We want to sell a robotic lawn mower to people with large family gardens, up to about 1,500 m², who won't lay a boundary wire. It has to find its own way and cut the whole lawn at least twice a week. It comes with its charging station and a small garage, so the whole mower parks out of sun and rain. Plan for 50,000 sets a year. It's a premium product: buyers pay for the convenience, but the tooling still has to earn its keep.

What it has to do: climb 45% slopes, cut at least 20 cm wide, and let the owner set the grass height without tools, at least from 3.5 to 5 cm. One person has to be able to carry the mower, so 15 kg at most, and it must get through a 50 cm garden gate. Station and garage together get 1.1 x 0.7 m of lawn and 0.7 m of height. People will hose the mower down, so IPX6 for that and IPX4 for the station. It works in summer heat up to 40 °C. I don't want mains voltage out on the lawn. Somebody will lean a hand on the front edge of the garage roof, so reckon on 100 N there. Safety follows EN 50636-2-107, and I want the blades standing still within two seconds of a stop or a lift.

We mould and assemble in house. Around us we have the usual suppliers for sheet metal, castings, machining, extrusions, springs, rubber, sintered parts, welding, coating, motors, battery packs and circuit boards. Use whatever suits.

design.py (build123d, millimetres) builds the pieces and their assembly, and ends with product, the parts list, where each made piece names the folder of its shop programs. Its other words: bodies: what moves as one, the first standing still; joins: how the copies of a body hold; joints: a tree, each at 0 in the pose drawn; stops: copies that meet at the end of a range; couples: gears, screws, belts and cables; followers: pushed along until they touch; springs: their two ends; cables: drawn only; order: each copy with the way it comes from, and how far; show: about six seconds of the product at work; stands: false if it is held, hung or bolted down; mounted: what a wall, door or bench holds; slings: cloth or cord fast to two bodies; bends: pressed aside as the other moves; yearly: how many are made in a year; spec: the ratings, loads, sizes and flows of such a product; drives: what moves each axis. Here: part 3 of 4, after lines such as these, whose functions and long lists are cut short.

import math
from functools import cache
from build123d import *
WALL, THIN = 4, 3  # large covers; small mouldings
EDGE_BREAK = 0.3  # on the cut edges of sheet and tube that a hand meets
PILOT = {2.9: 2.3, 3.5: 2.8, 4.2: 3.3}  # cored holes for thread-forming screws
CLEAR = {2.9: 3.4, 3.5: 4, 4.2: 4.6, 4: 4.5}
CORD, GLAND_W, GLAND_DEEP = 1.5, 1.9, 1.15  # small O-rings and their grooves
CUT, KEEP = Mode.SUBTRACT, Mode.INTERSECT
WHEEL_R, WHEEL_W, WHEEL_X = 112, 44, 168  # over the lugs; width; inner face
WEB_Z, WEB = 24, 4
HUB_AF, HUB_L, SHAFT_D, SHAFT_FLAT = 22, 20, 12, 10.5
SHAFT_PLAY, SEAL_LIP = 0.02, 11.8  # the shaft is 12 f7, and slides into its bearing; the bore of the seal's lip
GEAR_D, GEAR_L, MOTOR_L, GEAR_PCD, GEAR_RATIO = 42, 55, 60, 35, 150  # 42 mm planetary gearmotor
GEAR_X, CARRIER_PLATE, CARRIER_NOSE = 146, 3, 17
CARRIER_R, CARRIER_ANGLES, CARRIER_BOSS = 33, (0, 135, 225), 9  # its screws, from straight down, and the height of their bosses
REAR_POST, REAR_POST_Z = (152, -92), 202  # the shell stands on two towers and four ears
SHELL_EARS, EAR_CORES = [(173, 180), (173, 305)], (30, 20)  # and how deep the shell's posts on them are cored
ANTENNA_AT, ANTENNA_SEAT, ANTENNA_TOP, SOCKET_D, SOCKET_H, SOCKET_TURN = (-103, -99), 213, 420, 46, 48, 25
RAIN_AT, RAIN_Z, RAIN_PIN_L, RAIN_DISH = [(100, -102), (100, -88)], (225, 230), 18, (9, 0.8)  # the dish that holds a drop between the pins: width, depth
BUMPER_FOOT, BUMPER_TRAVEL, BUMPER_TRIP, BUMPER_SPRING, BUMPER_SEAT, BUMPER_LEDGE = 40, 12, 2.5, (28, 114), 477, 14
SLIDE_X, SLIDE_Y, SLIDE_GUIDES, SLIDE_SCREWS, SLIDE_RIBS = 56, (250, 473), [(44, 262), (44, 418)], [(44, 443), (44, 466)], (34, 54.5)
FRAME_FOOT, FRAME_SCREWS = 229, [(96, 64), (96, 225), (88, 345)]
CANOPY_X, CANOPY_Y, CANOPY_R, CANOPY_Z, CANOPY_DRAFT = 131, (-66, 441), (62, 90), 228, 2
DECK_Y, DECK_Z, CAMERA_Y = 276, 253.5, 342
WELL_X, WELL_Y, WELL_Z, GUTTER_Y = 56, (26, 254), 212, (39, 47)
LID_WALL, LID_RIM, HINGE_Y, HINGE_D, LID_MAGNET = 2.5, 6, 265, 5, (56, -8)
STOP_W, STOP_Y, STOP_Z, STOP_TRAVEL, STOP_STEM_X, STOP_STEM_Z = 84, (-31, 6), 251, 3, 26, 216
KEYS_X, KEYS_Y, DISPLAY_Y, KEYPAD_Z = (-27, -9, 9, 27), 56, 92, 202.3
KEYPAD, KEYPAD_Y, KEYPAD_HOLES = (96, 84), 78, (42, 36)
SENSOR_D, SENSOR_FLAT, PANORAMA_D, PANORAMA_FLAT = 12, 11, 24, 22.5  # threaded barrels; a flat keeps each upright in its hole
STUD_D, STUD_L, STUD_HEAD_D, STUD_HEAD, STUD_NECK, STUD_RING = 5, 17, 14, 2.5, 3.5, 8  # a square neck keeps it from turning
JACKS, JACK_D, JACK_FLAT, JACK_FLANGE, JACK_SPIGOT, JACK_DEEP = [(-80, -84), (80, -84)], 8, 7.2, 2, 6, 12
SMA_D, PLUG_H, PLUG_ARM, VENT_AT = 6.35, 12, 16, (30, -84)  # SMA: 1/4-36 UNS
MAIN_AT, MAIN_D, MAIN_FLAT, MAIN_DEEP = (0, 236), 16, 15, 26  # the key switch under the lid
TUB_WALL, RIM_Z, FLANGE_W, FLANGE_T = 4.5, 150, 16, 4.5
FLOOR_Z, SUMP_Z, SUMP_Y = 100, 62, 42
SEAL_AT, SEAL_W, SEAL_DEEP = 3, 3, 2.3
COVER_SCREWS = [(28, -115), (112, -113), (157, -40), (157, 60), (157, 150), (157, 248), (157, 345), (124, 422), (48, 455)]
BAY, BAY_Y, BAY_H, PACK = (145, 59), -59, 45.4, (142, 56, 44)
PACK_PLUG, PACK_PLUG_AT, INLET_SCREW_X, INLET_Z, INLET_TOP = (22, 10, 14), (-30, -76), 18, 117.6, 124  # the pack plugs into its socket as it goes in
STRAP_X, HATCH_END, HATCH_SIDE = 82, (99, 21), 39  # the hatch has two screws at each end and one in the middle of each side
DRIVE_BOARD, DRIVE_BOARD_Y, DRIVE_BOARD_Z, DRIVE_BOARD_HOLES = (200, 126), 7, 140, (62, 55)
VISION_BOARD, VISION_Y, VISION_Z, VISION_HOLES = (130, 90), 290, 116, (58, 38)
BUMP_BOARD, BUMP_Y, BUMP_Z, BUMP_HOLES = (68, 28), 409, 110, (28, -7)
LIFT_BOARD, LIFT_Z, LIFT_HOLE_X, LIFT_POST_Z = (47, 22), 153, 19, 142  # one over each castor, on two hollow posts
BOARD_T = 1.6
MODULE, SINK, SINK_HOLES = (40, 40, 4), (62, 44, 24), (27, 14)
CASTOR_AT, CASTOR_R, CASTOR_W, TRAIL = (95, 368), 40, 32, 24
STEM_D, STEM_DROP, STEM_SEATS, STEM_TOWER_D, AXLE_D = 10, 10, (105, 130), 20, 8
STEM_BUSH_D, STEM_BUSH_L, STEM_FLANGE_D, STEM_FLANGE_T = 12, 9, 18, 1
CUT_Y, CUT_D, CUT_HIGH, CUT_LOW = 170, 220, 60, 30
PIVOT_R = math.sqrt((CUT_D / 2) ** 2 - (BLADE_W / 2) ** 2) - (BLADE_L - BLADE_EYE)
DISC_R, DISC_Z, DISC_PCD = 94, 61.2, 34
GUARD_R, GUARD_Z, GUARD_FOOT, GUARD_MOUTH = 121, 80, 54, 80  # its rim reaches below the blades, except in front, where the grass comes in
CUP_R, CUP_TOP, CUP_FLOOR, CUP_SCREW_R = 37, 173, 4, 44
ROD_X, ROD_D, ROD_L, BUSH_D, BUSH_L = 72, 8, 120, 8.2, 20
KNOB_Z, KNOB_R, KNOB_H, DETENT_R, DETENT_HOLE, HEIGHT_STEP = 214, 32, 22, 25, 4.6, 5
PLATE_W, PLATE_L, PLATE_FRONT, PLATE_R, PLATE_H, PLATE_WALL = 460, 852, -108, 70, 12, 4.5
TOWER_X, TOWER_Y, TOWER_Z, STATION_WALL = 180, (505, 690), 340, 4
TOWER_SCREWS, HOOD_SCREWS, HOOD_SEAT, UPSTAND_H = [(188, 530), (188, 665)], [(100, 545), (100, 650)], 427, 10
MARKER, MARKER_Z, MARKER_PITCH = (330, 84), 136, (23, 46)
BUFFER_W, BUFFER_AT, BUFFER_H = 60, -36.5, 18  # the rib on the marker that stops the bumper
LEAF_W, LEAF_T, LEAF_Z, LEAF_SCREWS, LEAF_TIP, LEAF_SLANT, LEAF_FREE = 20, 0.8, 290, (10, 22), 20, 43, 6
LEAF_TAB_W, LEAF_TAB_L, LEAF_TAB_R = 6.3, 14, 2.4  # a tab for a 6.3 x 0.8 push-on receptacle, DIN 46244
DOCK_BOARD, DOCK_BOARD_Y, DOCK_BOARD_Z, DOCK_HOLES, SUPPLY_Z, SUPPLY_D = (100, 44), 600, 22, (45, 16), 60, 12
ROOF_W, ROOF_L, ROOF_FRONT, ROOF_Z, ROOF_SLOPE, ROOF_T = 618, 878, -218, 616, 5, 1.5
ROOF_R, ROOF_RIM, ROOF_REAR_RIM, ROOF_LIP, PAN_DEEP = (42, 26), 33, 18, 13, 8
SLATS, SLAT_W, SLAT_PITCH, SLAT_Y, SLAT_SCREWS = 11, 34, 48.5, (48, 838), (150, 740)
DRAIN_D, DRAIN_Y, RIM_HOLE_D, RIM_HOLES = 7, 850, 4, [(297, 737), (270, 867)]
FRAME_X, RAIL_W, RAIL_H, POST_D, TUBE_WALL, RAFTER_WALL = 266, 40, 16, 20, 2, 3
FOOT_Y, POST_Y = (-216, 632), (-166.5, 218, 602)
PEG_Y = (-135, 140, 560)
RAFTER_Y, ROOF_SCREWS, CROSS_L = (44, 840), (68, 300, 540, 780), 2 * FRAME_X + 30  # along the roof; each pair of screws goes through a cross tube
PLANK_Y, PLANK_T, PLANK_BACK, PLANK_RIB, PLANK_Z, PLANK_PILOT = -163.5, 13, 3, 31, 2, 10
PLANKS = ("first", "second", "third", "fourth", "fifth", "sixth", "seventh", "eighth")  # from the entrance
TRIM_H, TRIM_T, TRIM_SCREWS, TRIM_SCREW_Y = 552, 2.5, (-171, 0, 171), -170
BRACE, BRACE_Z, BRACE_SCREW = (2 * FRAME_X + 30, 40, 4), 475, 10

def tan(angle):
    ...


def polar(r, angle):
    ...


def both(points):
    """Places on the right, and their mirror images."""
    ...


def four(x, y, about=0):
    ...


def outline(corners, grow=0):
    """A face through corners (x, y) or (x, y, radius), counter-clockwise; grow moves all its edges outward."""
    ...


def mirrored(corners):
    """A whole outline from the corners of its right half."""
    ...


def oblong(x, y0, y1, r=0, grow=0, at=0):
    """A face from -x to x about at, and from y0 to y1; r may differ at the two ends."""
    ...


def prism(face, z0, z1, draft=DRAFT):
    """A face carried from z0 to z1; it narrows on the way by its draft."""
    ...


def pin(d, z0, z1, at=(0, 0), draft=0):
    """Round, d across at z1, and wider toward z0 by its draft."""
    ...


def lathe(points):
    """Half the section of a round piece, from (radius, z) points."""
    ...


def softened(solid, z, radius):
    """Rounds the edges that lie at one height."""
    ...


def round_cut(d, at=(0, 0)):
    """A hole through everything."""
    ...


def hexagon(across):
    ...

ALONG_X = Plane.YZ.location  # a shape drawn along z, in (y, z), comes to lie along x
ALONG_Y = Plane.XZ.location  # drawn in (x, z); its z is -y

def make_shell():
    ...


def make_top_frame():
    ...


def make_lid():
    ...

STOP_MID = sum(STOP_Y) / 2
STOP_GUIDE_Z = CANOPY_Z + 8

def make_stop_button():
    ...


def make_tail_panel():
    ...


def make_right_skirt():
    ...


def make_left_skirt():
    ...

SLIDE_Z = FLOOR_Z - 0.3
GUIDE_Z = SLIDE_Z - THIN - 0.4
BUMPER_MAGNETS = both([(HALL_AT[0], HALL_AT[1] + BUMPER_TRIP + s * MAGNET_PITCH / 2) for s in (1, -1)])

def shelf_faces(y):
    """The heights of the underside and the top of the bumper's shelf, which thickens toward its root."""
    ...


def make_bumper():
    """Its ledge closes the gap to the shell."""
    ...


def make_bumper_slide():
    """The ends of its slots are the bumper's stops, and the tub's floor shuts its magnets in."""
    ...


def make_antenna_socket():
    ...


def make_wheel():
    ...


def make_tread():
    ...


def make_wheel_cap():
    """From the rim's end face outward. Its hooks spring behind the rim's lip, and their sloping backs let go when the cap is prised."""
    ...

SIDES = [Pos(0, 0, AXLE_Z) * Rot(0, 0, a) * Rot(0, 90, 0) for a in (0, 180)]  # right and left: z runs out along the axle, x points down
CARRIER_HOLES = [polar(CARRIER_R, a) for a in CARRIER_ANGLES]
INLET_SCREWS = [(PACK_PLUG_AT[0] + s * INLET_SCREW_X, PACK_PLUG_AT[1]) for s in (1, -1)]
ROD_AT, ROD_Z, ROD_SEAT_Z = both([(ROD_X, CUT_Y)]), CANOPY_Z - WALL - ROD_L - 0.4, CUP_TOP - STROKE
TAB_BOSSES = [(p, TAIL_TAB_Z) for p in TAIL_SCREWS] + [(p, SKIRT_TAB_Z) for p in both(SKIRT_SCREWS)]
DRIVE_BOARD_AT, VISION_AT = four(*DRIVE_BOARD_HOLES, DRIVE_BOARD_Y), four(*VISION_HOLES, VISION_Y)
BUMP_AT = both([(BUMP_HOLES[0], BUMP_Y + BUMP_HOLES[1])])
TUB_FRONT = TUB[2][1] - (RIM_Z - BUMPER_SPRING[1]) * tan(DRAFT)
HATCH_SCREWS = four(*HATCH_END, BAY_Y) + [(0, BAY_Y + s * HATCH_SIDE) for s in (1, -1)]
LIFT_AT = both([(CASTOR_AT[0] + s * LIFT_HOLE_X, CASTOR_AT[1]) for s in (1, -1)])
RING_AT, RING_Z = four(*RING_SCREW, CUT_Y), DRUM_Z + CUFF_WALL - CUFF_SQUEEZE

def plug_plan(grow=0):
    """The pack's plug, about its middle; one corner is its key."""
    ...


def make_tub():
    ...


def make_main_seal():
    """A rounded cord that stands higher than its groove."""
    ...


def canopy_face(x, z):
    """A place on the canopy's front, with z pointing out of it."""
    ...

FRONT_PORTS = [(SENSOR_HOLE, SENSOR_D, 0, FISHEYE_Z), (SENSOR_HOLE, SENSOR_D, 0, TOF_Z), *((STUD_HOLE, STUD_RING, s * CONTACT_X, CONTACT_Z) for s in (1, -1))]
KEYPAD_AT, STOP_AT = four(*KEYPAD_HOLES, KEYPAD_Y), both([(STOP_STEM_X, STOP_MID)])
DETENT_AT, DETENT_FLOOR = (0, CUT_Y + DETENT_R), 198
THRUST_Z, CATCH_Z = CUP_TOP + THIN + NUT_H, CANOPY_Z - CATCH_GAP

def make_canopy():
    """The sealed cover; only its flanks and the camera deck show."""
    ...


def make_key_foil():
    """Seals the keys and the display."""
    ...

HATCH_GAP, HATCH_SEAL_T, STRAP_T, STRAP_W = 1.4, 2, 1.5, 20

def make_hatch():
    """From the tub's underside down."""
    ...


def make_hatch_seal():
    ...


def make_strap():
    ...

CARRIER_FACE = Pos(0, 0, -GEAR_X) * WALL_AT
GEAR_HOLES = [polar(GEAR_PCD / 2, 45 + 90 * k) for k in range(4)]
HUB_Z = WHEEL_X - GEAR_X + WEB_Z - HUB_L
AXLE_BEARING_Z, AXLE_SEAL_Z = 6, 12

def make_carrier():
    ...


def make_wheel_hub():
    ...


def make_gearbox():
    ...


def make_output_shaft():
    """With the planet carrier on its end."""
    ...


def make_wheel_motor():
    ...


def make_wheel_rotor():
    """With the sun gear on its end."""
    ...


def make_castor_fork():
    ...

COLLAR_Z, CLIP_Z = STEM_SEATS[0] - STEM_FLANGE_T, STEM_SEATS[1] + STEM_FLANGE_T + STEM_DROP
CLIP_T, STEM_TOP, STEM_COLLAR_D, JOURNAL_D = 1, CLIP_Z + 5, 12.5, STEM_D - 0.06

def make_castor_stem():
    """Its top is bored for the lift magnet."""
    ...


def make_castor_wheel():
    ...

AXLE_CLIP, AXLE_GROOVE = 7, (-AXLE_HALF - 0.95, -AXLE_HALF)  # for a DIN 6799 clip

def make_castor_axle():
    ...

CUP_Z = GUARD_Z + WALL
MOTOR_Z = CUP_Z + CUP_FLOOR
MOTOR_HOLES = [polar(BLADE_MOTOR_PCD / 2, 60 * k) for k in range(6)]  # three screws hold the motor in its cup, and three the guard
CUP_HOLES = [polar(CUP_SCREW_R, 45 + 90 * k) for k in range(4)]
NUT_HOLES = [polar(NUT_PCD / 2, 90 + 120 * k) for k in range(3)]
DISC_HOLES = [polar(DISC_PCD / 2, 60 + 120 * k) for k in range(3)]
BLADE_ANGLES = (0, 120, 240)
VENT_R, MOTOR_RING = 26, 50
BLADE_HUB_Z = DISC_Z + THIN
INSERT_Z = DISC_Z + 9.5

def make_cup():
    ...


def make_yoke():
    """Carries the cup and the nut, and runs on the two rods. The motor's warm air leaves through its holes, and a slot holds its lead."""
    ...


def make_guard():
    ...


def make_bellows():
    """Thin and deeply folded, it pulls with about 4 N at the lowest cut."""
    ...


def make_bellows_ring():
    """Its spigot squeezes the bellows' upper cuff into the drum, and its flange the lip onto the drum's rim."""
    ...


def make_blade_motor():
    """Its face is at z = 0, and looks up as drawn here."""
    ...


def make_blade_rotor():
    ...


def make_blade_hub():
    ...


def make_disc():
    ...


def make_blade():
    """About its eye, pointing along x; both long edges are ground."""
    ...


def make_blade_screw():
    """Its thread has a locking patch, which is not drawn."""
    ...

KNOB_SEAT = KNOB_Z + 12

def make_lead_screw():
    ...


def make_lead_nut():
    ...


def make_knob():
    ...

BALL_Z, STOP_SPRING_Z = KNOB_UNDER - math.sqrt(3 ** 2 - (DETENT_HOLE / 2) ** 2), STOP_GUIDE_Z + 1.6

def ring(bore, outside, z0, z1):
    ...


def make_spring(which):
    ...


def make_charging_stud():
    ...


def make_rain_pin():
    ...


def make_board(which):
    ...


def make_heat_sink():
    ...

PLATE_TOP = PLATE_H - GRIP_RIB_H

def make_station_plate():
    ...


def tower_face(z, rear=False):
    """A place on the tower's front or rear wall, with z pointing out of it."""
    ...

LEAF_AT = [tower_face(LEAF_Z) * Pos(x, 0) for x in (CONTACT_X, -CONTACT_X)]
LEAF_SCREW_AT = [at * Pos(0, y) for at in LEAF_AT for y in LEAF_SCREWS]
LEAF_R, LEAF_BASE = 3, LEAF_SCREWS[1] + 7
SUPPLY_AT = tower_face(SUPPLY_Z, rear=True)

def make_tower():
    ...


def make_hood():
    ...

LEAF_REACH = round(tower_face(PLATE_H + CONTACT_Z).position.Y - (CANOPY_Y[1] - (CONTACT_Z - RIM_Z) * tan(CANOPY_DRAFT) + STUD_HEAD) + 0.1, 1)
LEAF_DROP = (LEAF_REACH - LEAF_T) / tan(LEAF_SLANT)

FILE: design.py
def make_contact_leaf():
    """Its base lies on the tower, its tab reaches in for the lead, and its slanted leg springs; it is drawn as the mower's stud presses it back."""
    t, r, lap = LEAF_T, LEAF_R, LEAF_T * tan(LEAF_SLANT / 2)
    knee, tip = -LEAF_DROP, -LEAF_DROP - LEAF_TIP
    section = outline([(LEAF_BASE, 0), (LEAF_BASE, t), (lap, t, r), (knee + lap, LEAF_REACH, r + t), (tip, LEAF_REACH), (tip, LEAF_REACH - t), (knee, LEAF_REACH - t, r), (0, 0, r + t)])
    near, far = LEAF_BASE + LEAF_TAB_R, LEAF_BASE + LEAF_TAB_R + t
    lug = outline([(LEAF_BASE, 0), (near, 0, LEAF_TAB_R), (near, -LEAF_TAB_L), (far, -LEAF_TAB_L), (far, t, LEAF_TAB_R + t), (LEAF_BASE, t)])
    with BuildPart() as part:
        extrude(Plane.YZ * section, LEAF_W / 2, both=True)
        extrude(Plane.YZ * lug, LEAF_TAB_W / 2, both=True)
        add([pin(CLEAR[4], -1, 1, (0, y)) for y in LEAF_SCREWS], mode=CUT)
    return part.part


def marker_holes():
    return [((k - 6.5) * MARKER_PITCH[0], s * MARKER_PITCH[1] / 2) for k in range(14) for s in (1, -1)]


def make_marker():
    """The plate that the mower's camera docks by; its back lies on the tower. Its rib meets the bumper before the contacts are overbent."""
    with BuildPart() as part:
        add(softened(prism(oblong(MARKER[0] / 2, -MARKER[1] / 2, MARKER[1] / 2, 8), 0, THIN, 2), THIN, 1))
        add(prism(oblong(BUFFER_W / 2, BUFFER_AT - 1.5, BUFFER_AT + 1.5), THIN - 1, BUFFER_H))
        add([pin(15, THIN, 0, p, 10) for p in marker_holes()], mode=CUT)
    return part.part


# ================================================================ garage
ROOF_AT = Pos(0, ROOF_FRONT, ROOF_Z) * Rot(-ROOF_SLOPE, 0, 0)
PAN_UNDER = -PAN_DEEP - ROOF_T
RAFTER_TOP = PAN_UNDER - RAIL_H  # the cross tubes lie between
SLAT_X = [(k - (SLATS - 1) / 2) * SLAT_PITCH for k in range(SLATS)]
DRAINS = [((k - SLATS / 2) * SLAT_PITCH, DRAIN_Y) for k in range(SLATS + 1)]


def under_roof(y, drop):
    """The height at y of a plane that lies drop below the roof's top."""
    return ROOF_Z - (y - ROOF_FRONT) * tan(ROOF_SLOPE) - drop / math.cos(math.radians(ROOF_SLOPE))


def roof_body(inset=0, low=ROOF_LIP):
    """All under the roof's upper face, or under its lower one: a rim, and a sunk pan within it."""
    bend = 3
    rim = prism(oblong(ROOF_W / 2, 0, ROOF_L, ROOF_R, -inset + (low - ROOF_LIP) * tan(5)), -low, -inset, 5)
    pan = prism(oblong(ROOF_W / 2 - ROOF_RIM, ROOF_RIM, ROOF_L - ROOF_REAR_RIM, 14, inset + tan(20)), 1, -PAN_DEEP - inset, 20)
    return softened(rim - softened(pan, -PAN_DEEP - inset, bend + inset), -inset, bend + ROOF_T - inset)


def roof_holes():
    """Each as its diameter and its place, in the pan or on the rim."""
    pan = [(CLEAR[2.9], (x, y)) for x in SLAT_X for y in SLAT_SCREWS] + [(CLEAR[3.5], p) for p in both([(FRAME_X, y) for y in ROOF_SCREWS])] + [(DRAIN_D, p) for p in DRAINS]
    return [(d, (*p, -PAN_DEEP)) for d, p in pan] + [(RIM_HOLE_D, (*p, 0)) for p in both(RIM_HOLES)]


def make_roof():
    with BuildPart() as part:
        add(roof_body())
        add([roof_body(ROOF_T, ROOF_LIP + 1), *(pin(d, -20, 1, p[:2]) for d, p in roof_holes())], mode=CUT)
        rims = [e for e in part.edges().filter_by(GeomType.CIRCLE) if any(math.dist(tuple(e.arc_center)[:2], p) < 0.1 for p in DRAINS + both(RIM_HOLES))]
        chamfer(part.edges().group_by(Axis.Z)[0] + rims, EDGE_BREAK)
    return part.part


def tube(w, h, wall, r):
    """A hollow rectangular section."""
    return oblong(w / 2, -h / 2, h / 2, r) - oblong(w / 2 - wall, -h / 2 + wall, h / 2 - wall, max(r - wall, 0))


def sawn_ends(part):
    """The edges at both ends of a tube that lies along y."""
    return [edge for end in (0, -1) for edge in part.edges().group_by(Axis.Y)[end]]


SLAT_WALL = 1.5


def make_roof_slat():
    """Along y, as it lies in the roof."""
    with BuildPart() as part:
        extrude(Plane.XZ.offset(-SLAT_Y[0]) * tube(SLAT_W, PAN_DEEP, SLAT_WALL, 1), SLAT_Y[1] - SLAT_Y[0], dir=(0, 1, 0))
        chamfer(sawn_ends(part), EDGE_BREAK)
        add([pin(PILOT[2.9], -PAN_DEEP, 0, (0, y)) for y in SLAT_SCREWS], mode=CUT)
    return part.part


PLANK_W = 2 * SLAT_PITCH
PLANK_SCREW_Y = [PLANK_Y + k * PLANK_W + SLAT_PITCH + PLANK_RIB / 2 for k in range(len(PLANKS))]
RAFTER_SCREW_Y = [(y - ROOF_FRONT - (RAFTER_TOP - RAIL_H / 2) * math.sin(math.radians(ROOF_SLOPE))) / math.cos(math.radians(ROOF_SLOPE)) for y in PLANK_SCREW_Y]


def make_foot_rail():
    with BuildPart() as part:
        extrude(Plane.XZ.offset(-FOOT_Y[0]) * tube(RAIL_W, RAIL_H, TUBE_WALL, 1), FOOT_Y[1] - FOOT_Y[0], dir=(0, 1, 0))
        chamfer(sawn_ends(part), EDGE_BREAK)
        add([*(pin(11, -RAIL_H, RAIL_H, (0, y)) for y in PEG_Y), *(ALONG_X * pin(4.5, -RAIL_W, RAIL_W, (y, 0)) for y in PLANK_SCREW_Y)], mode=CUT)
    return part.part


def make_rafter():
    with BuildPart() as part:
        extrude(Plane.XZ.offset(-RAFTER_Y[0]) * tube(RAIL_W, RAIL_H, RAFTER_WALL, 1), RAFTER_Y[1] - RAFTER_Y[0], dir=(0, 1, 0))
        chamfer(sawn_ends(part), EDGE_BREAK)
        add([*(pin(PILOT[3.5], 0, RAIL_H, (0, y)) for y in ROOF_SCREWS), *(ALONG_X * pin(4.5, -RAIL_W, RAIL_W, (y, 0)) for y in RAFTER_SCREW_Y)], mode=CUT)
    return part.part


def make_cross_tube():
    """Drawn along y; it lies across both rafters and carries the sheet."""
    with BuildPart() as part:
        extrude(Plane.XZ.offset(CROSS_L / 2) * tube(RAIL_W, RAIL_H, TUBE_WALL, 1), CROSS_L, dir=(0, 1, 0))
        chamfer(sawn_ends(part), EDGE_BREAK)
        add([pin(CLEAR[3.5], -RAIL_H, RAIL_H, (0, s * FRAME_X)) for s in (1, -1)], mode=CUT)
    return part.part


def post_top(k):
    return under_roof(POST_Y[k], RAIL_H - RAFTER_TOP)


def sloped_cut(z):
    """All above a plane through (0, 0, z) that falls as the roof does."""
    return Pos(0, 0, z) * Rot(-ROOF_SLOPE, 0, 0) * prism(oblong(200, -200, 200), 0, 100, 0)


TRIM_Z = RAIL_H + TRIM_H / 2


def post_holes(k):
    """Each hole as its mouth and its way in. The front post takes the trim on either side, the rear one the brace."""
    if k == 0:
        return [((s * RAIL_W / 2, TRIM_SCREW_Y - POST_Y[0], TRIM_Z + z), (-s, 0, 0)) for z in TRIM_SCREWS for s in (1, -1)]
    return [((0, POST_D / 2, BRACE_Z + z), (0, -1, 0)) for z in (-BRACE_SCREW, BRACE_SCREW) if k == 2]


def post(k):
    with BuildPart() as part:
        extrude(Plane.XY.offset(RAIL_H) * tube(RAIL_W, POST_D, TUBE_WALL, 1), post_top(k), dir=(0, 0, 1))
        add([sloped_cut(post_top(k)), *(Solid.make_cylinder(PILOT[4.2] / 2, 5, Plane(at, z_dir=way)) for at, way in post_holes(k))], mode=CUT)
    return part.part


def make_front_post():
    return post(0)


def make_middle_post():
    return post(1)


def make_rear_post():
    return post(2)


def make_brace():
    """Ties the two rear posts."""
    with BuildPart() as part:
        Box(*BRACE, align=(Align.CENTER, Align.CENTER, Align.MIN))
        with Locations(*four(FRAME_X, BRACE_SCREW)):
            Hole(4.5 / 2)
    return part.part


def plank_section(side):
    """Two hollow ribs on a back, the second with a web for the screws, as (corners, voids); x points out of the right wall, y runs along it."""
    corners, web = [(0, PLANK_W), (0, 0)], SLAT_PITCH + PLANK_RIB / 2
    spans = [(2.5, PLANK_RIB - 2.5), (SLAT_PITCH + 2.5, web - 4), (web + 4, SLAT_PITCH + PLANK_RIB - 2.5)]
    voids = [[(PLANK_BACK, a), (PLANK_T - 2.2, a), (PLANK_T - 2.2, b), (PLANK_BACK, b)] for a, b in spans]
    for y in (0, SLAT_PITCH):
        corners += [(PLANK_BACK, y)] * (y > 0) + [(PLANK_T - 1, y), (PLANK_T, y + 1), (PLANK_T, y + PLANK_RIB - 1), (PLANK_T - 1, y + PLANK_RIB), (PLANK_BACK, y + PLANK_RIB)]
    corners.append((PLANK_BACK, PLANK_W))
    return [(side * x, y) for x, y in corners], [[(side * x, y) for x, y in void] for void in voids]


def plank_top(k):
    return under_roof(PLANK_Y + k * PLANK_W, ROOF_T + 2)


def plank_holes(k):
    y = PLANK_SCREW_Y[k]
    return [(y - PLANK_Y - k * PLANK_W, z) for z in (RAIL_H / 2, under_roof(y, RAIL_H / 2 - RAFTER_TOP))]


def make_plank(k, side):
    """The k-th plank from the entrance, in the right wall (1) or the left (-1)."""
    corners, voids = plank_section(side)
    r = PILOT[4.2] / 2
    drilled = Solid.revolve(lathe([(0, 0), (r, 0), (r, side * PLANK_PILOT), (0, side * (PLANK_PILOT + 1))]), 360, Axis.Z)
    with BuildPart() as part:
        extrude(Plane.XY.offset(PLANK_Z) * outline(corners).cut(*map(outline, voids)), plank_top(k), dir=(0, 0, 1))
        add([sloped_cut(plank_top(k)), *(ALONG_X * Pos(*p) * drilled for p in plank_holes(k))], mode=CUT)
    return part.part


TRIM_LEGS = (RAIL_W + TRIM_T, PLANK_Y - POST_Y[0] + POST_D / 2 + TRIM_T - 0.5)
TRIM_HOLE_Y = TRIM_SCREW_Y - POST_Y[0] + POST_D / 2 + TRIM_T


def make_trim():
    """An angle about its outer corner, as it stands on the left."""
    w, h = TRIM_LEGS
    with BuildPart() as part:
        extrude(outline([(0, 0), (w, 0), (w, TRIM_T), (TRIM_T, TRIM_T), (TRIM_T, h), (0, h)]), TRIM_H / 2, both=True)
        add([ALONG_X * pin(4.5, -1, TRIM_T + 1, (TRIM_HOLE_Y, z)) for z in TRIM_SCREWS], mode=CUT)
    return part.part


# ================================================================ bought parts, drawn to their sizes
def turned(points):
    with BuildPart() as part:
        revolve(lathe(points), Axis.Z)
    return part.part


@cache
def screw(kind, d, length):
    """A tapping, pan-head, button-head or socket cap screw."""
    head, high = {"tapping": (1.9 * d, 0.83 * d), "pan": (2 * d if d > 3 else 5.6, 0.78 * d), "button": (1.9 * d, 0.55 * d), "cap": (1.5 * d + 1, d)}[kind]
    tip = [(0.1 * d, -length), (d / 2, 0.8 * d - length)] if kind == "tapping" else [(0.39 * d, -length), (d / 2, 0.12 * d - length)]
    crown = [(head / 2, 0.9 * high), (0.45 * head, high)] if kind == "cap" else [(head / 2, 0.45 * high), (0.45 * head, 0.75 * high), (0.31 * head, high)]
    with BuildPart() as part:
        revolve(lathe([(0, -length), *tip, (d / 2, 0), (head / 2, 0), *crown, (0, high)]), Axis.Z)
        if kind in ("cap", "button"):
            add(prism(hexagon(0.8 * d if kind == "cap" else 0.62 * d), high, 0.45 * high, 0), mode=CUT)
        else:
            add([Rot(0, 0, a) * prism(oblong(0.45 * d, -0.1 * d, 0.1 * d), high, 0.45 * high, 0) for a in (0, 90)], mode=CUT)
    return part.part


@cache
def nut(d, across, high):
    with BuildPart() as part:
        extrude(hexagon(across), high, dir=(0, 0, 1))
        Hole(d / 2)
    return part.part


def insert_nut():
    """M5, with its nylon ring."""
    with BuildPart() as part:
        extrude(hexagon(8), 4.7, dir=(0, 0, 1))
        revolve(lathe([(0, 4.7), (3.75, 4.7), (3.2, 6.2), (0, 6.2)]), Axis.Z)
        Hole(2.5)
    return part.part


def clip(groove, outside, thick):
    """An E-clip, open toward +x."""
    with BuildPart() as part:
        add(ring(groove, outside, 0, thick))
        add(prism(outline([(0, -0.42 * groove), (outside, -0.5 * groove), (outside, 0.5 * groove), (0, 0.42 * groove)]), 0, thick, 0), mode=CUT)
    return part.part


def bearing(bore, outside, width):
    """Its inner and its outer ring."""
    race = bore + 0.32 * (outside - bore)
    return ring(bore, race, 0, width), ring(race + 0.1, outside, 0, width)


def o_ring(bore, cord):
    with BuildPart() as part:
        Torus((bore + cord) / 2, cord / 2)
    return part.part


def block(x, y, z, r):
    with BuildPart() as part:
        extrude(oblong(x / 2, -y / 2, y / 2, r), z, dir=(0, 0, 1))
    return part.part


def battery():
    """Two bundles of five cells, three under two, end to end in a shrink sleeve, with the protection board on top; a keyed plug, and a tab to pull it by."""
    with BuildPart() as part:
        add(block(*PACK, 5))
        add(Pos(PACK_PLUG_AT[0], PACK_PLUG_AT[1] - BAY_Y) * softened(prism(plug_plan(), PACK[2], PACK[2] + PACK_PLUG[2], 0), PACK[2] + PACK_PLUG[2], 0.8))
        add(prism(oblong(15, 16, 17), 0, -4.5, 0))
    return part.part


def battery_socket():
    """About the pack's plug; its ears lie on two bosses of the bay's roof."""
    low = INLET_Z - 5
    with BuildPart() as part:
        add([prism(plug_plan(2), low, INLET_TOP, 0), prism(oblong(INLET_SCREW_X + 4, -4, 4, 3), INLET_Z, INLET_Z + 2, 0)])
        add([prism(plug_plan(0.15), low, SUMP_Z + PACK[2] + PACK_PLUG[2] + 0.5, 0), *(round_cut(CLEAR[2.9], (s * INLET_SCREW_X, 0)) for s in (1, -1))], mode=CUT)
    return part.part


def barrel(line, d, flat, deep, turn=0):
    """A panel part from half its section; its barrel, of diameter d below z = 0, has one flat."""
    with BuildPart() as part:
        revolve(lathe(line), Axis.Z)
        add(Rot(0, 0, turn) * prism(oblong(2, -d, d, at=flat - d / 2 + 2), -deep, 0, 0), mode=CUT)
    return part.part


def jack(spigot):
    top = JACK_FLANGE + JACK_SPIGOT
    return barrel([(0, -JACK_DEEP), (JACK_D / 2, -JACK_DEEP), (JACK_D / 2, 0), (7, 0), (7, JACK_FLANGE), (spigot / 2, JACK_FLANGE), (spigot / 2, top), (0, top)], JACK_D, JACK_FLAT, JACK_DEEP)


def angle_plug(spigot):
    """With its coupling nut; its lead leaves along x."""
    with BuildPart() as part:
        add(softened(pin(spigot + 4, 0, PLUG_H), PLUG_H, 1.5))
        add(ALONG_X * pin(5.5, 0, PLUG_ARM, (0, PLUG_H - 3)))
        add(pin(spigot, 0, JACK_SPIGOT + 0.6), mode=CUT)
    return part.part


def ring_terminal():
    """For an M5 stud; its sleeve points along y."""
    with BuildPart() as part:
        extrude(outline(mirrored([(4.5, -4.5, 4.4), (4.5, 2, 4.4), (2, 7), (2, 10)])), EYE_T, dir=(0, 0, 1))
        add(ALONG_Y * pin(4.4, -9, -EYE_L, (0, EYE_T / 2)))
        add(round_cut(5.3), mode=CUT)
    return part.part


def main_switch():
    r = MAIN_D / 2
    return barrel([(0, -MAIN_DEEP), (r, -MAIN_DEEP), (r, 0), (11, 0), (11, 2), (9.5, 3), (5.05, 3), (5.05, -10), (0, -10)], MAIN_D, MAIN_FLAT, MAIN_DEEP)


def main_key():
    """The key in its cylinder; it comes out when the switch is off."""
    with BuildPart() as part:
        add(pin(10, -10, 3.5))
        extrude(Plane.XZ * outline(mirrored([(4, 3.5), (10, 8, 3), (10, 19, 5)])), 1.5, both=True)
    return part.part


def stem_bush():
    """From its flange's seat inward."""
    r, outside, flange = STEM_D / 2 + 0.02, STEM_BUSH_D / 2, STEM_FLANGE_D / 2
    return turned([(r, -STEM_FLANGE_T), (flange, -STEM_FLANGE_T), (flange, 0), (outside, 0), (outside, STEM_BUSH_L - STEM_FLANGE_T - 0.5), (outside - 0.3, STEM_BUSH_L - STEM_FLANGE_T), (r, STEM_BUSH_L - STEM_FLANGE_T)])


COLLAR_H, RAIN_CORES, EYE_T, EYE_L, SUPPLY_DEEP = 52, (1, -1), 0.8, 17, 16


def antenna_collar():
    """Fluted for the fingers."""
    with BuildPart() as part:
        revolve(lathe([(0, -15), (6, -15), (6, 0), (10, 0), (10, 20), (11.5, 22), (11.5, COLLAR_H - 4), (9, COLLAR_H), (0, COLLAR_H)]), Axis.Z)
        add([pin(5, 20, COLLAR_H, polar(13.2, 45 * k)) for k in range(8)], mode=CUT)
    return part.part


def antenna_rod():
    """With the ribs of its spring foot."""
    top = ANTENNA_TOP - ANTENNA_SEAT - THIN
    coils = [p for z in range(COLLAR_H + 22, COLLAR_H + 56, 7) for p in ((7.5, z), (6.2, z + 1.5), (6.2, z + 2.5), (7.5, z + 4))]
    return turned([(0, COLLAR_H), (7.5, COLLAR_H), *coils, (7, top, 1.5), (0, top)])


def panorama_base():
    """Its ring is notched."""
    r = PANORAMA_D / 2
    with BuildPart() as part:
        add(barrel([(0, -16), (r, -16), (r, 0), (23, 0), (23, 3), (20, 6), (20, 10), (0, 10)], PANORAMA_D, PANORAMA_FLAT, 16))
        add([Rot(0, 0, 45 * k) * prism(oblong(1.5, 20.5, 24), 1.5, 7, 0) for k in range(8)], mode=CUT)
    return part.part


def panorama_lens():
    return turned([(0, 10), (17, 10), (17, 26, 15), (0, 26)])


def sensor_head(head, deep):
    """A sensor in a threaded barrel, with its window in the head."""
    r = SENSOR_D / 2
    return barrel([(0, -deep), (r, -deep), (r, 0), (head / 2, 0), (head / 2, 2.5), (r, 3), (r - 1, 2.4), (0, 3.4)], SENSOR_D, SENSOR_FLAT, deep, -90)


def supply_socket():
    """An M12 socket to IEC 61076-2-101, for the charger's screwed plug."""
    r = SUPPLY_D / 2
    return barrel([(0, -SUPPLY_DEEP), (r, -SUPPLY_DEEP), (r, 0), (9, 0), (9, 3), (r, 3), (r, 13), (4.2, 13), (4.2, 4), (0, 4)], SUPPLY_D, SENSOR_FLAT, SUPPLY_DEEP, 180)


def stop_switch():
    return turned([(0, -20), (5.5, -20), (5.5, -12), (6, -12), (6, 0), (9, 0), (9, 3), (3.05, 3), (3.05, -8), (0, -8)])


def end_cap():
    """Plugs a foot rail, along y from its end."""
    with BuildPart() as part:
        extrude(Plane.XZ * oblong(RAIL_W / 2, -RAIL_H / 2, RAIL_H / 2, 1), 2, dir=(0, -1, 0))
        extrude(Plane.XZ * oblong(RAIL_W / 2, -RAIL_H / 2, RAIL_H / 2, 0, 0.04 - TUBE_WALL), 12, dir=(0, 1, 0))
    return part.part


# ================================================================ where things go
MOWER = Pos(0, 0, PLATE_H)
FLIP = Rot(180, 0, 0)
CUTTER = MOWER * Pos(0, CUT_Y)
DRIVES = [MOWER * side * Pos(0, 0, GEAR_X) for side in SIDES]
WHEELS = [MOWER * side * Pos(0, 0, WHEEL_X) for side in SIDES]
CASTORS = [MOWER * Pos(*p) for p in both([CASTOR_AT])]
CASTOR_AXLES = [at * Pos(0, -TRAIL, CASTOR_R) * Rot(0, 90, 0) for at in CASTORS]
PIVOTS = [CUTTER * Rot(0, 0, a) * Pos(PIVOT_R, 0) for a in BLADE_ANGLES]
ANTENNA = MOWER * Pos(*ANTENNA_AT, ANTENNA_SEAT)
CAMERA = MOWER * Pos(0, CAMERA_Y, DECK_Z)
FISHEYE, TOF, *STUDS = [MOWER * canopy_face(x, z) for *_, x, z in FRONT_PORTS]
STOP_SWITCH = MOWER * Pos(0, STOP_MID, CANOPY_Z)
MAIN_SWITCH = MOWER * Pos(*MAIN_AT, WELL_Z)
ANTENNA_JACK, RAIN_JACK = JACK_PLACES = [MOWER * Pos(*p, RIM_Z + WALL) for p in JACKS]
STUD_NUTS = [at * Pos(0, 0, -WALL) * FLIP for at in STUDS]  # washer, thin nut, eye, lock nut: the current passes from metal to metal
EYE_Z = 3.5
VISION = MOWER * Pos(0, VISION_Y, VISION_Z)
WALL_OUT = FRAME_X + RAIL_W / 2


def on_mower(points, z, turn=Rot()):
    return [MOWER * Pos(*p, z) * turn for p in points]


def on_cutter(points, z, turn=Rot()):
    return [CUTTER * Pos(*p, z) * turn for p in points]


if __name__ == "__main__":
    tap = lambda d, length: screw("tapping", d, length)
    wheel, tread, cap, wheel_hub, carrier = make_wheel(), make_tread(), make_wheel_cap(), make_wheel_hub(), make_carrier()
    gearbox, output, wheel_motor, wheel_rotor = make_gearbox(), make_output_shaft(), make_wheel_motor(), make_wheel_rotor()
    fork, stem, castor_wheel, castor_axle = make_castor_fork(), make_castor_stem(), make_castor_wheel(), make_castor_axle()
    blade, blade_screw, stud, rain_pin, leaf = make_blade(), make_blade_screw(), make_charging_stud(), make_rain_pin(), make_contact_leaf()
    stop_spring, bumper_spring = make_spring("stop"), make_spring("bumper")
    slat, foot_rail, rafter, front_post, rear_post, trim = make_roof_slat(), make_foot_rail(), make_rafter(), make_front_post(), make_rear_post(), make_trim()
    middle_post, cross_tube = make_middle_post(), make_cross_tube()
    axle_inner, axle_outer = bearing(SHAFT_D, 21, 5)
    bush, lift_board, eye, stud_washer = stem_bush(), make_board("lift"), ring_terminal(), ring(5.3, 10, 0, 1)
    washer, wheel_washer, shaft_seal, carrier_ring = ring(4.3, 12, 0, 1), ring(6.4, 18, 0, 1.6), ring(SEAL_LIP, 22, 0, 4), o_ring(48, 2)

    magnet, insert, rod, stem_clip, axle_clip, plug = pin(6, 0, 3), ring(4, 5, -8, 0), pin(ROD_D, 0, ROD_L), clip(8, 16, CLIP_T), clip(AXLE_CLIP, 14, 0.9), end_cap()
    big_magnet, big_washer, spring_seat, bonded_seal = pin(8, 0, 3), ring(5.3, 15, 0, 1.2), ring(8.4, 16, 0, 1.6), ring(4.5, 7, 0, 1)
    dust_cap = turned([(9.7, -8), (11.5, -8), (11.5, 18.5, 1), (0, 18.5), (0, 17), (9.3, 17), (9.3, 0), (9.7, 0)])
    rings, in_gland = {d: o_ring(d, CORD) for d in (7, 8, 10, 12, 16, 24, MOTOR_RING)}, Pos(0, 0, -GLAND_DEEP / 2)
    plank_screws = [Pos(s * (FRAME_X - RAIL_W / 2), PLANK_SCREW_Y[k], z) * Rot(0, -90 * s, 0) for s in (1, -1) for k in range(len(PLANKS)) for _, z in plank_holes(k)]
    assembly = Compound(children=[
        make_station_plate(),  # Station plate-1
        make_tower(),  # Tower-1
        make_hood(),  # Hood-1
        tower_face(MARKER_Z) * make_marker(),  # Marker-1
        *[at * leaf for at in LEAF_AT],  # Contact leaf
        *[at * Pos(0, 0, LEAF_T) * screw("pan", 4, 10) for at in LEAF_SCREW_AT],  # Leaf screw
        *[at * Pos(0, 0, -STATION_WALL) * FLIP * nut(4, 7, 3.2) for at in LEAF_SCREW_AT],  # Leaf nut
        SUPPLY_AT * in_gland * rings[12],  # Socket O-ring-1
        SUPPLY_AT * supply_socket(),  # Supply socket-1
        SUPPLY_AT * Pos(0, 0, -STATION_WALL) * FLIP * nut(12, 15, 3),  # Socket nut-1
        Pos(0, DOCK_BOARD_Y, DOCK_BOARD_Z) * make_board("dock"),  # Dock board-1
        *[Pos(*p, DOCK_BOARD_Z + BOARD_T) * tap(2.9, 9.5) for p in four(*DOCK_HOLES, DOCK_BOARD_Y)],  # Dock board screw
        *[Pos(*p, PLATE_TOP - PLATE_WALL) * FLIP * tap(4.2, 16) for p in both(TOWER_SCREWS)],  # Tower screw
        *[Pos(*p, HOOD_SEAT - WALL) * FLIP * tap(4.2, 16) for p in both(HOOD_SCREWS)],  # Hood screw

        *[Pos(s * FRAME_X, 0, RAIL_H / 2) * foot_rail for s in (1, -1)],  # Foot rail
        *[Pos(s * FRAME_X, FOOT_Y[0], RAIL_H / 2) * plug for s in (1, -1)],  # Rail plug
        *[Pos(s * FRAME_X, POST_Y[0]) * front_post for s in (1, -1)],  # Front post
        *[Pos(s * FRAME_X, POST_Y[1]) * middle_post for s in (1, -1)],  # Middle post
        *[Pos(s * FRAME_X, POST_Y[2]) * rear_post for s in (1, -1)],  # Rear post
        *[ROOF_AT * Pos(s * FRAME_X, 0, RAFTER_TOP - RAIL_H / 2) * rafter for s in (1, -1)],  # Rafter
        *[ROOF_AT * Pos(0, y, PAN_UNDER - RAIL_H / 2) * Rot(0, 0, 90) * cross_tube for y in ROOF_SCREWS],  # Cross tube
        Pos(0, POST_Y[2] + POST_D / 2, BRACE_Z) * Rot(-90, 0, 0) * make_brace(),  # Brace-1
        *[Pos(x, POST_Y[2] + POST_D / 2 + BRACE[2], z) * Rot(-90, 0, 0) * tap(4.2, 13) for x, z in four(FRAME_X, BRACE_SCREW, BRACE_Z)],  # Brace screw
        Pos(WALL_OUT, PLANK_Y) * make_plank(0, 1),  # Right first plank-1
        Pos(WALL_OUT, PLANK_Y + PLANK_W) * make_plank(1, 1),  # Right second plank-1
        Pos(WALL_OUT, PLANK_Y + 2 * PLANK_W) * make_plank(2, 1),  # Right third plank-1
        Pos(WALL_OUT, PLANK_Y + 3 * PLANK_W) * make_plank(3, 1),  # Right fourth plank-1
        Pos(WALL_OUT, PLANK_Y + 4 * PLANK_W) * make_plank(4, 1),  # Right fifth plank-1
        Pos(WALL_OUT, PLANK_Y + 5 * PLANK_W) * make_plank(5, 1),  # Right sixth plank-1
        Pos(WALL_OUT, PLANK_Y + 6 * PLANK_W) * make_plank(6, 1),  # Right seventh plank-1
        Pos(WALL_OUT, PLANK_Y + 7 * PLANK_W) * make_plank(7, 1),  # Right eighth plank-1
        Pos(-WALL_OUT, PLANK_Y) * make_plank(0, -1),  # Left first plank-1
        Pos(-WALL_OUT, PLANK_Y + PLANK_W) * make_plank(1, -1),  # Left second plank-1
        Pos(-WALL_OUT, PLANK_Y + 2 * PLANK_W) * make_plank(2, -1),  # Left third plank-1
        Pos(-WALL_OUT, PLANK_Y + 3 * PLANK_W) * make_plank(3, -1),  # Left fourth plank-1
        Pos(-WALL_OUT, PLANK_Y + 4 * PLANK_W) * make_plank(4, -1),  # Left fifth plank-1
        Pos(-WALL_OUT, PLANK_Y + 5 * PLANK_W) * make_plank(5, -1),  # Left sixth plank-1
        Pos(-WALL_OUT, PLANK_Y + 6 * PLANK_W) * make_plank(6, -1),  # Left seventh plank-1
        Pos(-WALL_OUT, PLANK_Y + 7 * PLANK_W) * make_plank(7, -1),  # Left eighth plank-1
        *[at * tap(4.2, 50) for at in plank_screws],  # Plank screw
        *[Pos(s * (WALL_OUT + TRIM_T), POST_Y[0] - POST_D / 2 - TRIM_T, TRIM_Z) * Rot(0, 90 + 90 * s, 0) * trim for s in (1, -1)],  # Trim
        *[Pos(s * (WALL_OUT + TRIM_T), TRIM_SCREW_Y, TRIM_Z + z) * Rot(0, 90 * s, 0) * tap(4.2, 9.5) for s in (1, -1) for z in TRIM_SCREWS],  # Trim screw
        ROOF_AT * make_roof(),  # Roof-1
        *[ROOF_AT * Pos(x, 0, -PAN_DEEP / 2) * slat for x in SLAT_X],  # Roof slat
        *[ROOF_AT * Pos(x, y, PAN_UNDER) * FLIP * tap(2.9, 6.5) for x in SLAT_X for y in SLAT_SCREWS],  # Slat screw
        *[ROOF_AT * Pos(*p, -PAN_DEEP) * tap(3.5, 25) for p in both([(FRAME_X, y) for y in ROOF_SCREWS])],  # Roof screw

        MOWER * make_tub(),  # Tub-1
        MOWER * Pos(0, 0, RIM_Z - SEAL_DEEP) * make_main_seal(),  # Main seal-1
        MOWER * make_canopy(),  # Canopy-1
        *[at * tap(4.2, 16) for at in on_mower(both(COVER_SCREWS), RIM_Z + WALL)],  # Cover screw
        MOWER * make_shell(),  # Shell-1
        *[at * tap(4.2, 16) for at in on_mower(both([REAR_POST]), REAR_POST_Z - WALL, FLIP) + on_mower(both(SHELL_EARS), RIM_Z - FLANGE_T, FLIP)],  # Shell screw
        MOWER * make_top_frame(),  # Top frame-1
        *[at * bonded_seal for at in on_mower(both(FRAME_SCREWS), CANOPY_Z - WALL, FLIP)],  # Frame screw seal
        *[at * tap(3.5, 13) for at in on_mower(both(FRAME_SCREWS), CANOPY_Z - WALL - 1, FLIP)],  # Frame screw
        MOWER * make_tail_panel(),  # Tail panel-1
        MOWER * make_right_skirt(),  # Right skirt-1
        MOWER * make_left_skirt(),  # Left skirt-1
        *[MOWER * Pos(*p, z - WALL) * FLIP * tap(4.2, 16) for p, z in TAB_BOSSES],  # Panel screw
        MOWER * make_bumper(),  # Bumper-1
        *[MOWER * Pos(x, TUB_FRONT + 0.2, z) * Rot(-90, 0, 0) * bumper_spring for x, z in both([BUMPER_SPRING])],  # Bumper spring
        MOWER * make_bumper_slide(),  # Bumper slide-1
        *[at * big_magnet for at in on_mower(BUMPER_MAGNETS, SLIDE_Z - THIN)],  # Bumper magnet
        *[at * big_washer for at in on_mower(both(SLIDE_GUIDES), GUIDE_Z, FLIP)],  # Bumper washer
        *[at * tap(4.2, 13) for at in on_mower(both(SLIDE_GUIDES), GUIDE_Z - 1.2, FLIP)],  # Bumper screw
        *[MOWER * Pos(x, y, shelf_faces(y)[0]) * FLIP * tap(4.2, 16) for x, y in both(SLIDE_SCREWS)],  # Slide screw
        MOWER * make_lid(),  # Lid-1
        *[at * magnet for at in on_mower(both([LID_MAGNET]), CANOPY_Z)],  # Lid magnet
        *[at * magnet for at in on_mower(both([LID_MAGNET]), CATCH_Z - 3)],  # Catch magnet
        MOWER * make_stop_button(),  # Stop button-1
        *[at * rings[7] for at in on_mower(STOP_AT, STOP_GUIDE_Z - 1.1)],  # Stem O-ring
        *[at * spring_seat for at in on_mower(STOP_AT, STOP_GUIDE_Z)],  # Spring seat
        *[at * stop_spring for at in on_mower(STOP_AT, STOP_SPRING_Z)],  # Stop spring
        *[at * washer for at in on_mower(STOP_AT, STOP_STEM_Z, FLIP)],  # Stop washer
        *[at * tap(3.5, 9.5) for at in on_mower(STOP_AT, STOP_STEM_Z - 1, FLIP)],  # Stop screw
        STOP_SWITCH * in_gland * rings[12],  # Switch O-ring-1
        STOP_SWITCH * stop_switch(),  # Stop switch-1
        STOP_SWITCH * pin(6, -4, 10),  # Stop plunger-1
        STOP_SWITCH * Pos(0, 0, -WALL) * FLIP * nut(12, 15, 3),  # Switch nut-1
        MAIN_SWITCH * in_gland * rings[16],  # Main switch O-ring-1
        MAIN_SWITCH * main_switch(),  # Main switch-1
        MAIN_SWITCH * main_key(),  # Main key-1
        MAIN_SWITCH * Pos(0, 0, -WALL) * FLIP * nut(16, 20, 4),  # Main switch nut-1
        ANTENNA * Rot(0, 0, SOCKET_TURN) * make_antenna_socket(),  # Antenna socket-1
        ANTENNA * Pos(0, 0, THIN) * antenna_collar(),  # Antenna collar-1
        ANTENNA * Pos(0, 0, THIN) * antenna_rod(),  # Antenna-1
        ANTENNA * Pos(0, 0, -THIN) * FLIP * nut(12, 18, 6),  # Antenna nut-1
        *[MOWER * Pos(*p, z) * rain_pin for p, z in zip(RAIN_AT, RAIN_Z)],  # Rain pin
        *[at * in_gland * rings[8] for at in JACK_PLACES],  # Jack O-ring
        ANTENNA_JACK * jack(SMA_D),  # Antenna jack-1
        RAIN_JACK * jack(JACK_D),  # Rain jack-1
        *[at * Pos(0, 0, -WALL) * FLIP * nut(8, 11, 3) for at in JACK_PLACES],  # Jack nut
        ANTENNA_JACK * Pos(0, 0, JACK_FLANGE) * angle_plug(SMA_D),  # Antenna plug-1
        RAIN_JACK * Pos(0, 0, JACK_FLANGE) * Rot(0, 0, 180) * angle_plug(JACK_D),  # Rain plug-1
        MOWER * Pos(*VENT_AT, RIM_Z) * FLIP * pin(12, 0, 0.3),  # Vent-1
        CAMERA * in_gland * rings[24],  # Camera O-ring-1
        CAMERA * panorama_base(),  # Panoramic camera-1
        CAMERA * panorama_lens(),  # Panoramic lens-1
        CAMERA * Pos(0, 0, -WALL) * FLIP * nut(24, 30, 4),  # Camera nut-1
        FISHEYE * in_gland * rings[12],  # Fisheye O-ring-1
        FISHEYE * sensor_head(22, 26),  # Fisheye camera-1
        FISHEYE * Pos(0, 0, -WALL) * FLIP * nut(12, 15, 3),  # Fisheye nut-1
        TOF * in_gland * rings[12],  # Sensor O-ring-1
        TOF * sensor_head(18, 22),  # Depth sensor-1
        TOF * Pos(0, 0, -WALL) * FLIP * nut(12, 15, 3),  # Sensor nut-1
        *[at * in_gland * rings[STUD_RING] for at in STUDS],  # Stud O-ring
        *[at * stud for at in STUDS],  # Charging stud
        *[at * stud_washer for at in STUD_NUTS],  # Stud washer
        *[at * Pos(0, 0, 1) * nut(5, 8, EYE_Z - 1) for at in STUD_NUTS],  # Stud thin nut
        *[at * Pos(0, 0, EYE_Z) * Rot(0, 0, 180) * eye for at in STUD_NUTS],  # Stud eye
        *[at * Pos(0, 0, EYE_Z + EYE_T) * insert_nut() for at in STUD_NUTS],  # Stud nut
        MOWER * Pos(0, KEYPAD_Y, KEYPAD_Z - BOARD_T) * make_board("keypad"),  # Keypad board-1
        *[at * tap(2.9, 9.5) for at in on_mower(KEYPAD_AT, KEYPAD_Z - BOARD_T, FLIP)],  # Keypad screw
        MOWER * Pos(0, 0, WELL_Z) * make_key_foil(),  # Key foil-1
        MOWER * Pos(0, DRIVE_BOARD_Y, DRIVE_BOARD_Z) * make_board("drive"),  # Drive board-1
        *[at * tap(4.2, 13) for at in on_mower(DRIVE_BOARD_AT, DRIVE_BOARD_Z + BOARD_T)],  # Drive board screw
        VISION * make_board("vision"),  # Vision board-1
        *[at * tap(2.9, 9.5) for at in on_mower(VISION_AT, VISION_Z + BOARD_T)],  # Vision board screw
        VISION * Pos(0, 0, BOARD_T) * block(*MODULE, 1),  # Vision module-1
        VISION * Pos(0, 0, BOARD_T) * make_heat_sink(),  # Heat sink-1
        *[VISION * Pos(*p) * FLIP * screw("pan", 3, 6) for p in four(*SINK_HOLES)],  # Sink screw
        MOWER * Pos(0, BUMP_Y, BUMP_Z) * make_board("bumper"),  # Bumper board-1
        *[at * tap(2.9, 9.5) for at in on_mower(BUMP_AT, BUMP_Z + BOARD_T)],  # Bumper board screw
        *[at * Pos(0, 0, LIFT_Z) * lift_board for at in CASTORS],  # Lift board
        *[at * tap(2.9, 9.5) for at in on_mower(LIFT_AT, LIFT_Z + BOARD_T)],  # Lift board screw
        MOWER * Pos(*PACK_PLUG_AT) * battery_socket(),  # Battery socket-1
        *[at * tap(2.9, 9.5) for at in on_mower(INLET_SCREWS, INLET_Z + 2)],  # Socket screw
        MOWER * Pos(0, BAY_Y, SUMP_Z) * battery(),  # Battery-1
        MOWER * Pos(0, BAY_Y + 6, SUMP_Z + PACK[2]) * block(100, 24, 2, 3),  # Battery pad-1
        MOWER * Pos(0, BAY_Y, SUMP_Z - STRAP_T) * Rot(0, 0, 90) * make_strap(),  # Strap-1
        *[at * tap(3.5, 9.5) for at in on_mower(both([(STRAP_X, BAY_Y)]), SUMP_Z - STRAP_T, FLIP)],  # Strap screw
        MOWER * Pos(0, BAY_Y, SUMP_Z - HATCH_GAP) * make_hatch_seal(),  # Hatch seal-1
        MOWER * Pos(0, BAY_Y, SUMP_Z) * make_hatch(),  # Hatch-1
        *[at * tap(4.2, 16) for at in on_mower(HATCH_SCREWS, SUMP_Z - HATCH_GAP - WALL, FLIP)],  # Hatch screw

        *[at * carrier for at in DRIVES],  # Carrier
        *[at * CARRIER_FACE * Pos(0, 0, 0.75) * carrier_ring for at in DRIVES],  # Carrier O-ring
        *[at * Pos(*p, CARRIER_BOSS + THIN) * tap(4.2, 13) for at in DRIVES for p in CARRIER_HOLES],  # Carrier screw
        *[at * gearbox for at in DRIVES],  # Gearbox
        *[at * output for at in DRIVES],  # Output shaft
        *[at * Pos(0, 0, -GEAR_L) * wheel_motor for at in DRIVES],  # Wheel motor
        *[at * Pos(0, 0, -GEAR_L) * wheel_rotor for at in DRIVES],  # Wheel rotor
        *[at * Pos(*p, CARRIER_PLATE) * bonded_seal for at in DRIVES for p in GEAR_HOLES],  # Gearbox screw seal
        *[at * Pos(*p, CARRIER_PLATE + 1) * screw("cap", 4, 10) for at in DRIVES for p in GEAR_HOLES],  # Gearbox screw
        *[at * Pos(0, 0, AXLE_BEARING_Z) * axle_inner for at in DRIVES],  # Axle bearing inner
        *[at * Pos(0, 0, AXLE_BEARING_Z) * axle_outer for at in DRIVES],  # Axle bearing outer
        *[at * Pos(0, 0, AXLE_SEAL_Z) * shaft_seal for at in DRIVES],  # Shaft seal
        *[at * Pos(0, 0, HUB_Z) * wheel_hub for at in DRIVES],  # Wheel hub
        *[at * wheel for at in WHEELS],  # Wheel
        *[at * tread for at in WHEELS],  # Tread
        *[at * Pos(0, 0, WEB_Z + WEB) * wheel_washer for at in WHEELS],  # Wheel washer
        *[at * Pos(0, 0, WEB_Z + WEB + 1.6) * screw("cap", 6, 16) for at in WHEELS],  # Wheel screw
        *[at * Pos(0, 0, WHEEL_W) * Rot(0, 0, 45) * cap for at in WHEELS],  # Wheel cap

        *[at * fork for at in CASTORS],  # Castor fork
        *[at * stem for at in CASTORS],  # Castor stem
        *[at * seat * bush for at in CASTORS for seat in (Pos(0, 0, STEM_SEATS[0]), Pos(0, 0, STEM_SEATS[1]) * FLIP)],  # Stem bush
        *[at * Pos(0, 0, STEM_TOP - 3) * magnet for at in CASTORS],  # Lift magnet
        *[at * Pos(0, 0, CLIP_Z) * Rot(0, 0, 90) * stem_clip for at in CASTORS],  # Stem clip
        *[at * Pos(0, 0, STEM_SEATS[1]) * dust_cap for at in CASTORS],  # Stem cap
        *[at * castor_wheel for at in CASTOR_AXLES],  # Castor wheel
        *[at * castor_axle for at in CASTOR_AXLES],  # Castor axle
        *[at * Pos(0, 0, AXLE_GROOVE[0] + 0.02) * Rot(0, 0, 180) * axle_clip for at in CASTOR_AXLES],  # Axle clip

        *[at * rod for at in on_mower(ROD_AT, ROD_Z)],  # Guide rod
        CUTTER * make_cup(),  # Motor cup-1
        CUTTER * make_yoke(),  # Yoke-1
        *[at * tap(3.5, 13) for at in on_cutter(CUP_HOLES, CUP_TOP - WALL, FLIP)],  # Cup screw
        CUTTER * Pos(0, 0, CUP_TOP + THIN) * make_lead_nut(),  # Height nut-1
        *[at * tap(3.5, 13) for at in on_cutter(NUT_HOLES, CUP_TOP + THIN + 5)],  # Nut screw
        CUTTER * make_lead_screw(),  # Height screw-1
        CUTTER * Pos(0, 0, KNOB_Z - 1.1) * rings[10],  # Knob O-ring-1
        CUTTER * make_knob(),  # Knob-1
        CUTTER * Pos(0, 0, KNOB_SEAT + 3) * screw("pan", 4, 10),  # Knob screw-1
        MOWER * Pos(*DETENT_AT, BALL_Z) * Sphere(3),  # Detent ball-1
        MOWER * Pos(*DETENT_AT, DETENT_FLOOR) * make_spring("detent"),  # Detent spring-1
        CUTTER * make_bellows(),  # Bellows-1
        CUTTER * make_bellows_ring(),  # Bellows ring-1
        *[at * tap(3.5, 13) for at in on_mower(RING_AT, RING_Z + THIN)],  # Ring screw
        CUTTER * make_guard(),  # Guard-1
        CUTTER * Pos(0, 0, MOTOR_Z) * in_gland * rings[MOTOR_RING],  # Motor O-ring-1
        CUTTER * Pos(0, 0, MOTOR_Z) * FLIP * make_blade_motor(),  # Blade motor-1
        CUTTER * Pos(0, 0, MOTOR_Z) * FLIP * make_blade_rotor(),  # Blade rotor-1
        *[at * screw("pan", 4, 8) for at in on_cutter(MOTOR_HOLES[::2], CUP_Z, FLIP)],  # Motor screw
        *[at * screw("pan", 4, 12) for at in on_cutter(MOTOR_HOLES[1::2], GUARD_Z, FLIP)],  # Guard screw
        CUTTER * make_blade_hub(),  # Blade hub-1
        CUTTER * Pos(0, 0, BLADE_HUB_Z) * FLIP * washer,  # Hub washer-1
        CUTTER * Pos(0, 0, BLADE_HUB_Z - 1) * FLIP * screw("button", 4, 8),  # Hub screw-1
        CUTTER * make_disc(),  # Disc-1
        *[at * screw("button", 4, 8) for at in on_cutter(DISC_HOLES, DISC_Z, FLIP)],  # Disc screw
        *[at * Pos(0, 0, INSERT_Z) * insert for at in PIVOTS],  # Insert
        *[at * Pos(0, 0, CUT_HIGH) * blade for at in PIVOTS],  # Blade
        *[at * Pos(0, 0, DISC_Z) * FLIP * blade_screw for at in PIVOTS],  # Blade screw
    ])


# ================================================================ the product
SILVER, DARK, BLACK, GLOSS, BROWN = "#c6c8cc paint", "#3b3d41 plastic", "#1e1f21 plastic", "#111214 plastic", "#7b4a1f plastic"
POWDER, RUBBER, STEEL = "#26272a paint", "black rubber", "stainless steel"
X, Y, Z, NX, NY, NZ = [1, 0, 0], [0, 1, 0], [0, 0, 1], [-1, 0, 0], [0, -1, 0], [0, 0, -1]
HAND = (("right", 1, X, NX), ("left", 2, NX, X))  # a side's name, the number of its copies, the way out and the way in


def made(name, material, finish, **more):
    return {name: {"folder": name.lower().replace(" ", "_"), "material": material, "finish": finish, **more}}


def bought(what, *names, **more):
    return {name: {"bought": what, **more} for name in names}


def thread(d, pitch, z0, z1, at=(0, 0), male=False):
    return {"male": male, "d": d, "pitch": pitch, "from": [*at, z0], "to": [*at, z1]}


def lock_nut(d, pitch, high, *names):
    return bought(f"panel nut M{d}x{pitch}", *names, material="brass", finish="nickel", threads=[thread(d, pitch, 0, high)])


def copies(name, count, first=1):
    return [f"{name}-{k}" for k in range(first, first + count)]


def each(k, *names):
    return [f"{name}-{k}" for name in names]


def at(x, y, z):
    """A place on the mower."""
    return [x, y, z + PLATE_H]


def put(what, way=None, travel=150, **more):
    return {"put": [what] if isinstance(what, str) else what, **({"from": way, "travel": travel} if way else {}), **more}


def group(name, *steps):
    return {"group": name, "steps": list(steps)}


def axis_of(place, sign=1):
    return [round(sign * v, 4) for v in Plane(place).z_dir]


GEARMOTOR = "brushless motor 42 mm, 18 V 30 W, with Hall sensors and planetary gearbox 150:1"
BLADE_DRIVE = "brushless motor 58 mm, 18 V 80 W 2800 rpm, with Hall sensors and sealed 608 bearings"
HEIGHT_SET = "high-helix lead screw 14 x 40 with flange nut"
PATCH = "with locking patch"
STOP_UNIT, MAIN_UNIT = "sealed push switch M12, normally closed, 24 V 1 A", "sealed key switch M16, 24 V 20 A, with leads and plug"
AERIAL, PANORAMA = "UWB antenna on a spring foot, M12", "panoramic camera module 360 degrees, 5 V 1 W"

PIECES = {
    **made("Shell", "PC-ABS", SILVER), **made("Top frame", "PC-ABS", SILVER), **made("Canopy", "PC-ABS", GLOSS), **made("Lid", "ASA", DARK),
    **made("Stop button", "ASA", "#d01c24 plastic"), **made("Tail panel", "ASA", DARK), **made("Right skirt", "ASA", DARK), **made("Left skirt", "ASA", DARK),
    **made("Bumper slide", "acetal (POM)", BLACK), **made("Bellows ring", "PP-GF30", BLACK),
    **made("Bumper", "ASA", DARK), **made("Antenna socket", "ASA", BLACK), **made("Tub", "PP-GF30", DARK), **made("Main seal", "silicone", "#8a8c90 rubber"),
    **made("Key foil", "PET", "clear"), **made("Hatch", "PC-ABS", DARK), **made("Hatch seal", "foam", "black foam"), **made("Strap", "stainless steel 304", STEEL),
    **made("Carrier", "PA6-GF30", BLACK), **made("Wheel hub", "sintered stainless steel", STEEL), **made("Wheel", "PP", BLACK), **made("Tread", "TPE", "#2c2d30 rubber"),
    **made("Wheel cap", "ASA", "#323437 plastic"), **made("Castor fork", "PA6-GF30", BLACK), **made("Castor stem", "stainless steel 303", STEEL),
    **made("Castor wheel", "PA6", BLACK), **made("Castor axle", "stainless steel 304", STEEL), **made("Motor cup", "PP-GF30", BLACK), **made("Yoke", "acetal (POM)", "#e4e4de plastic"),
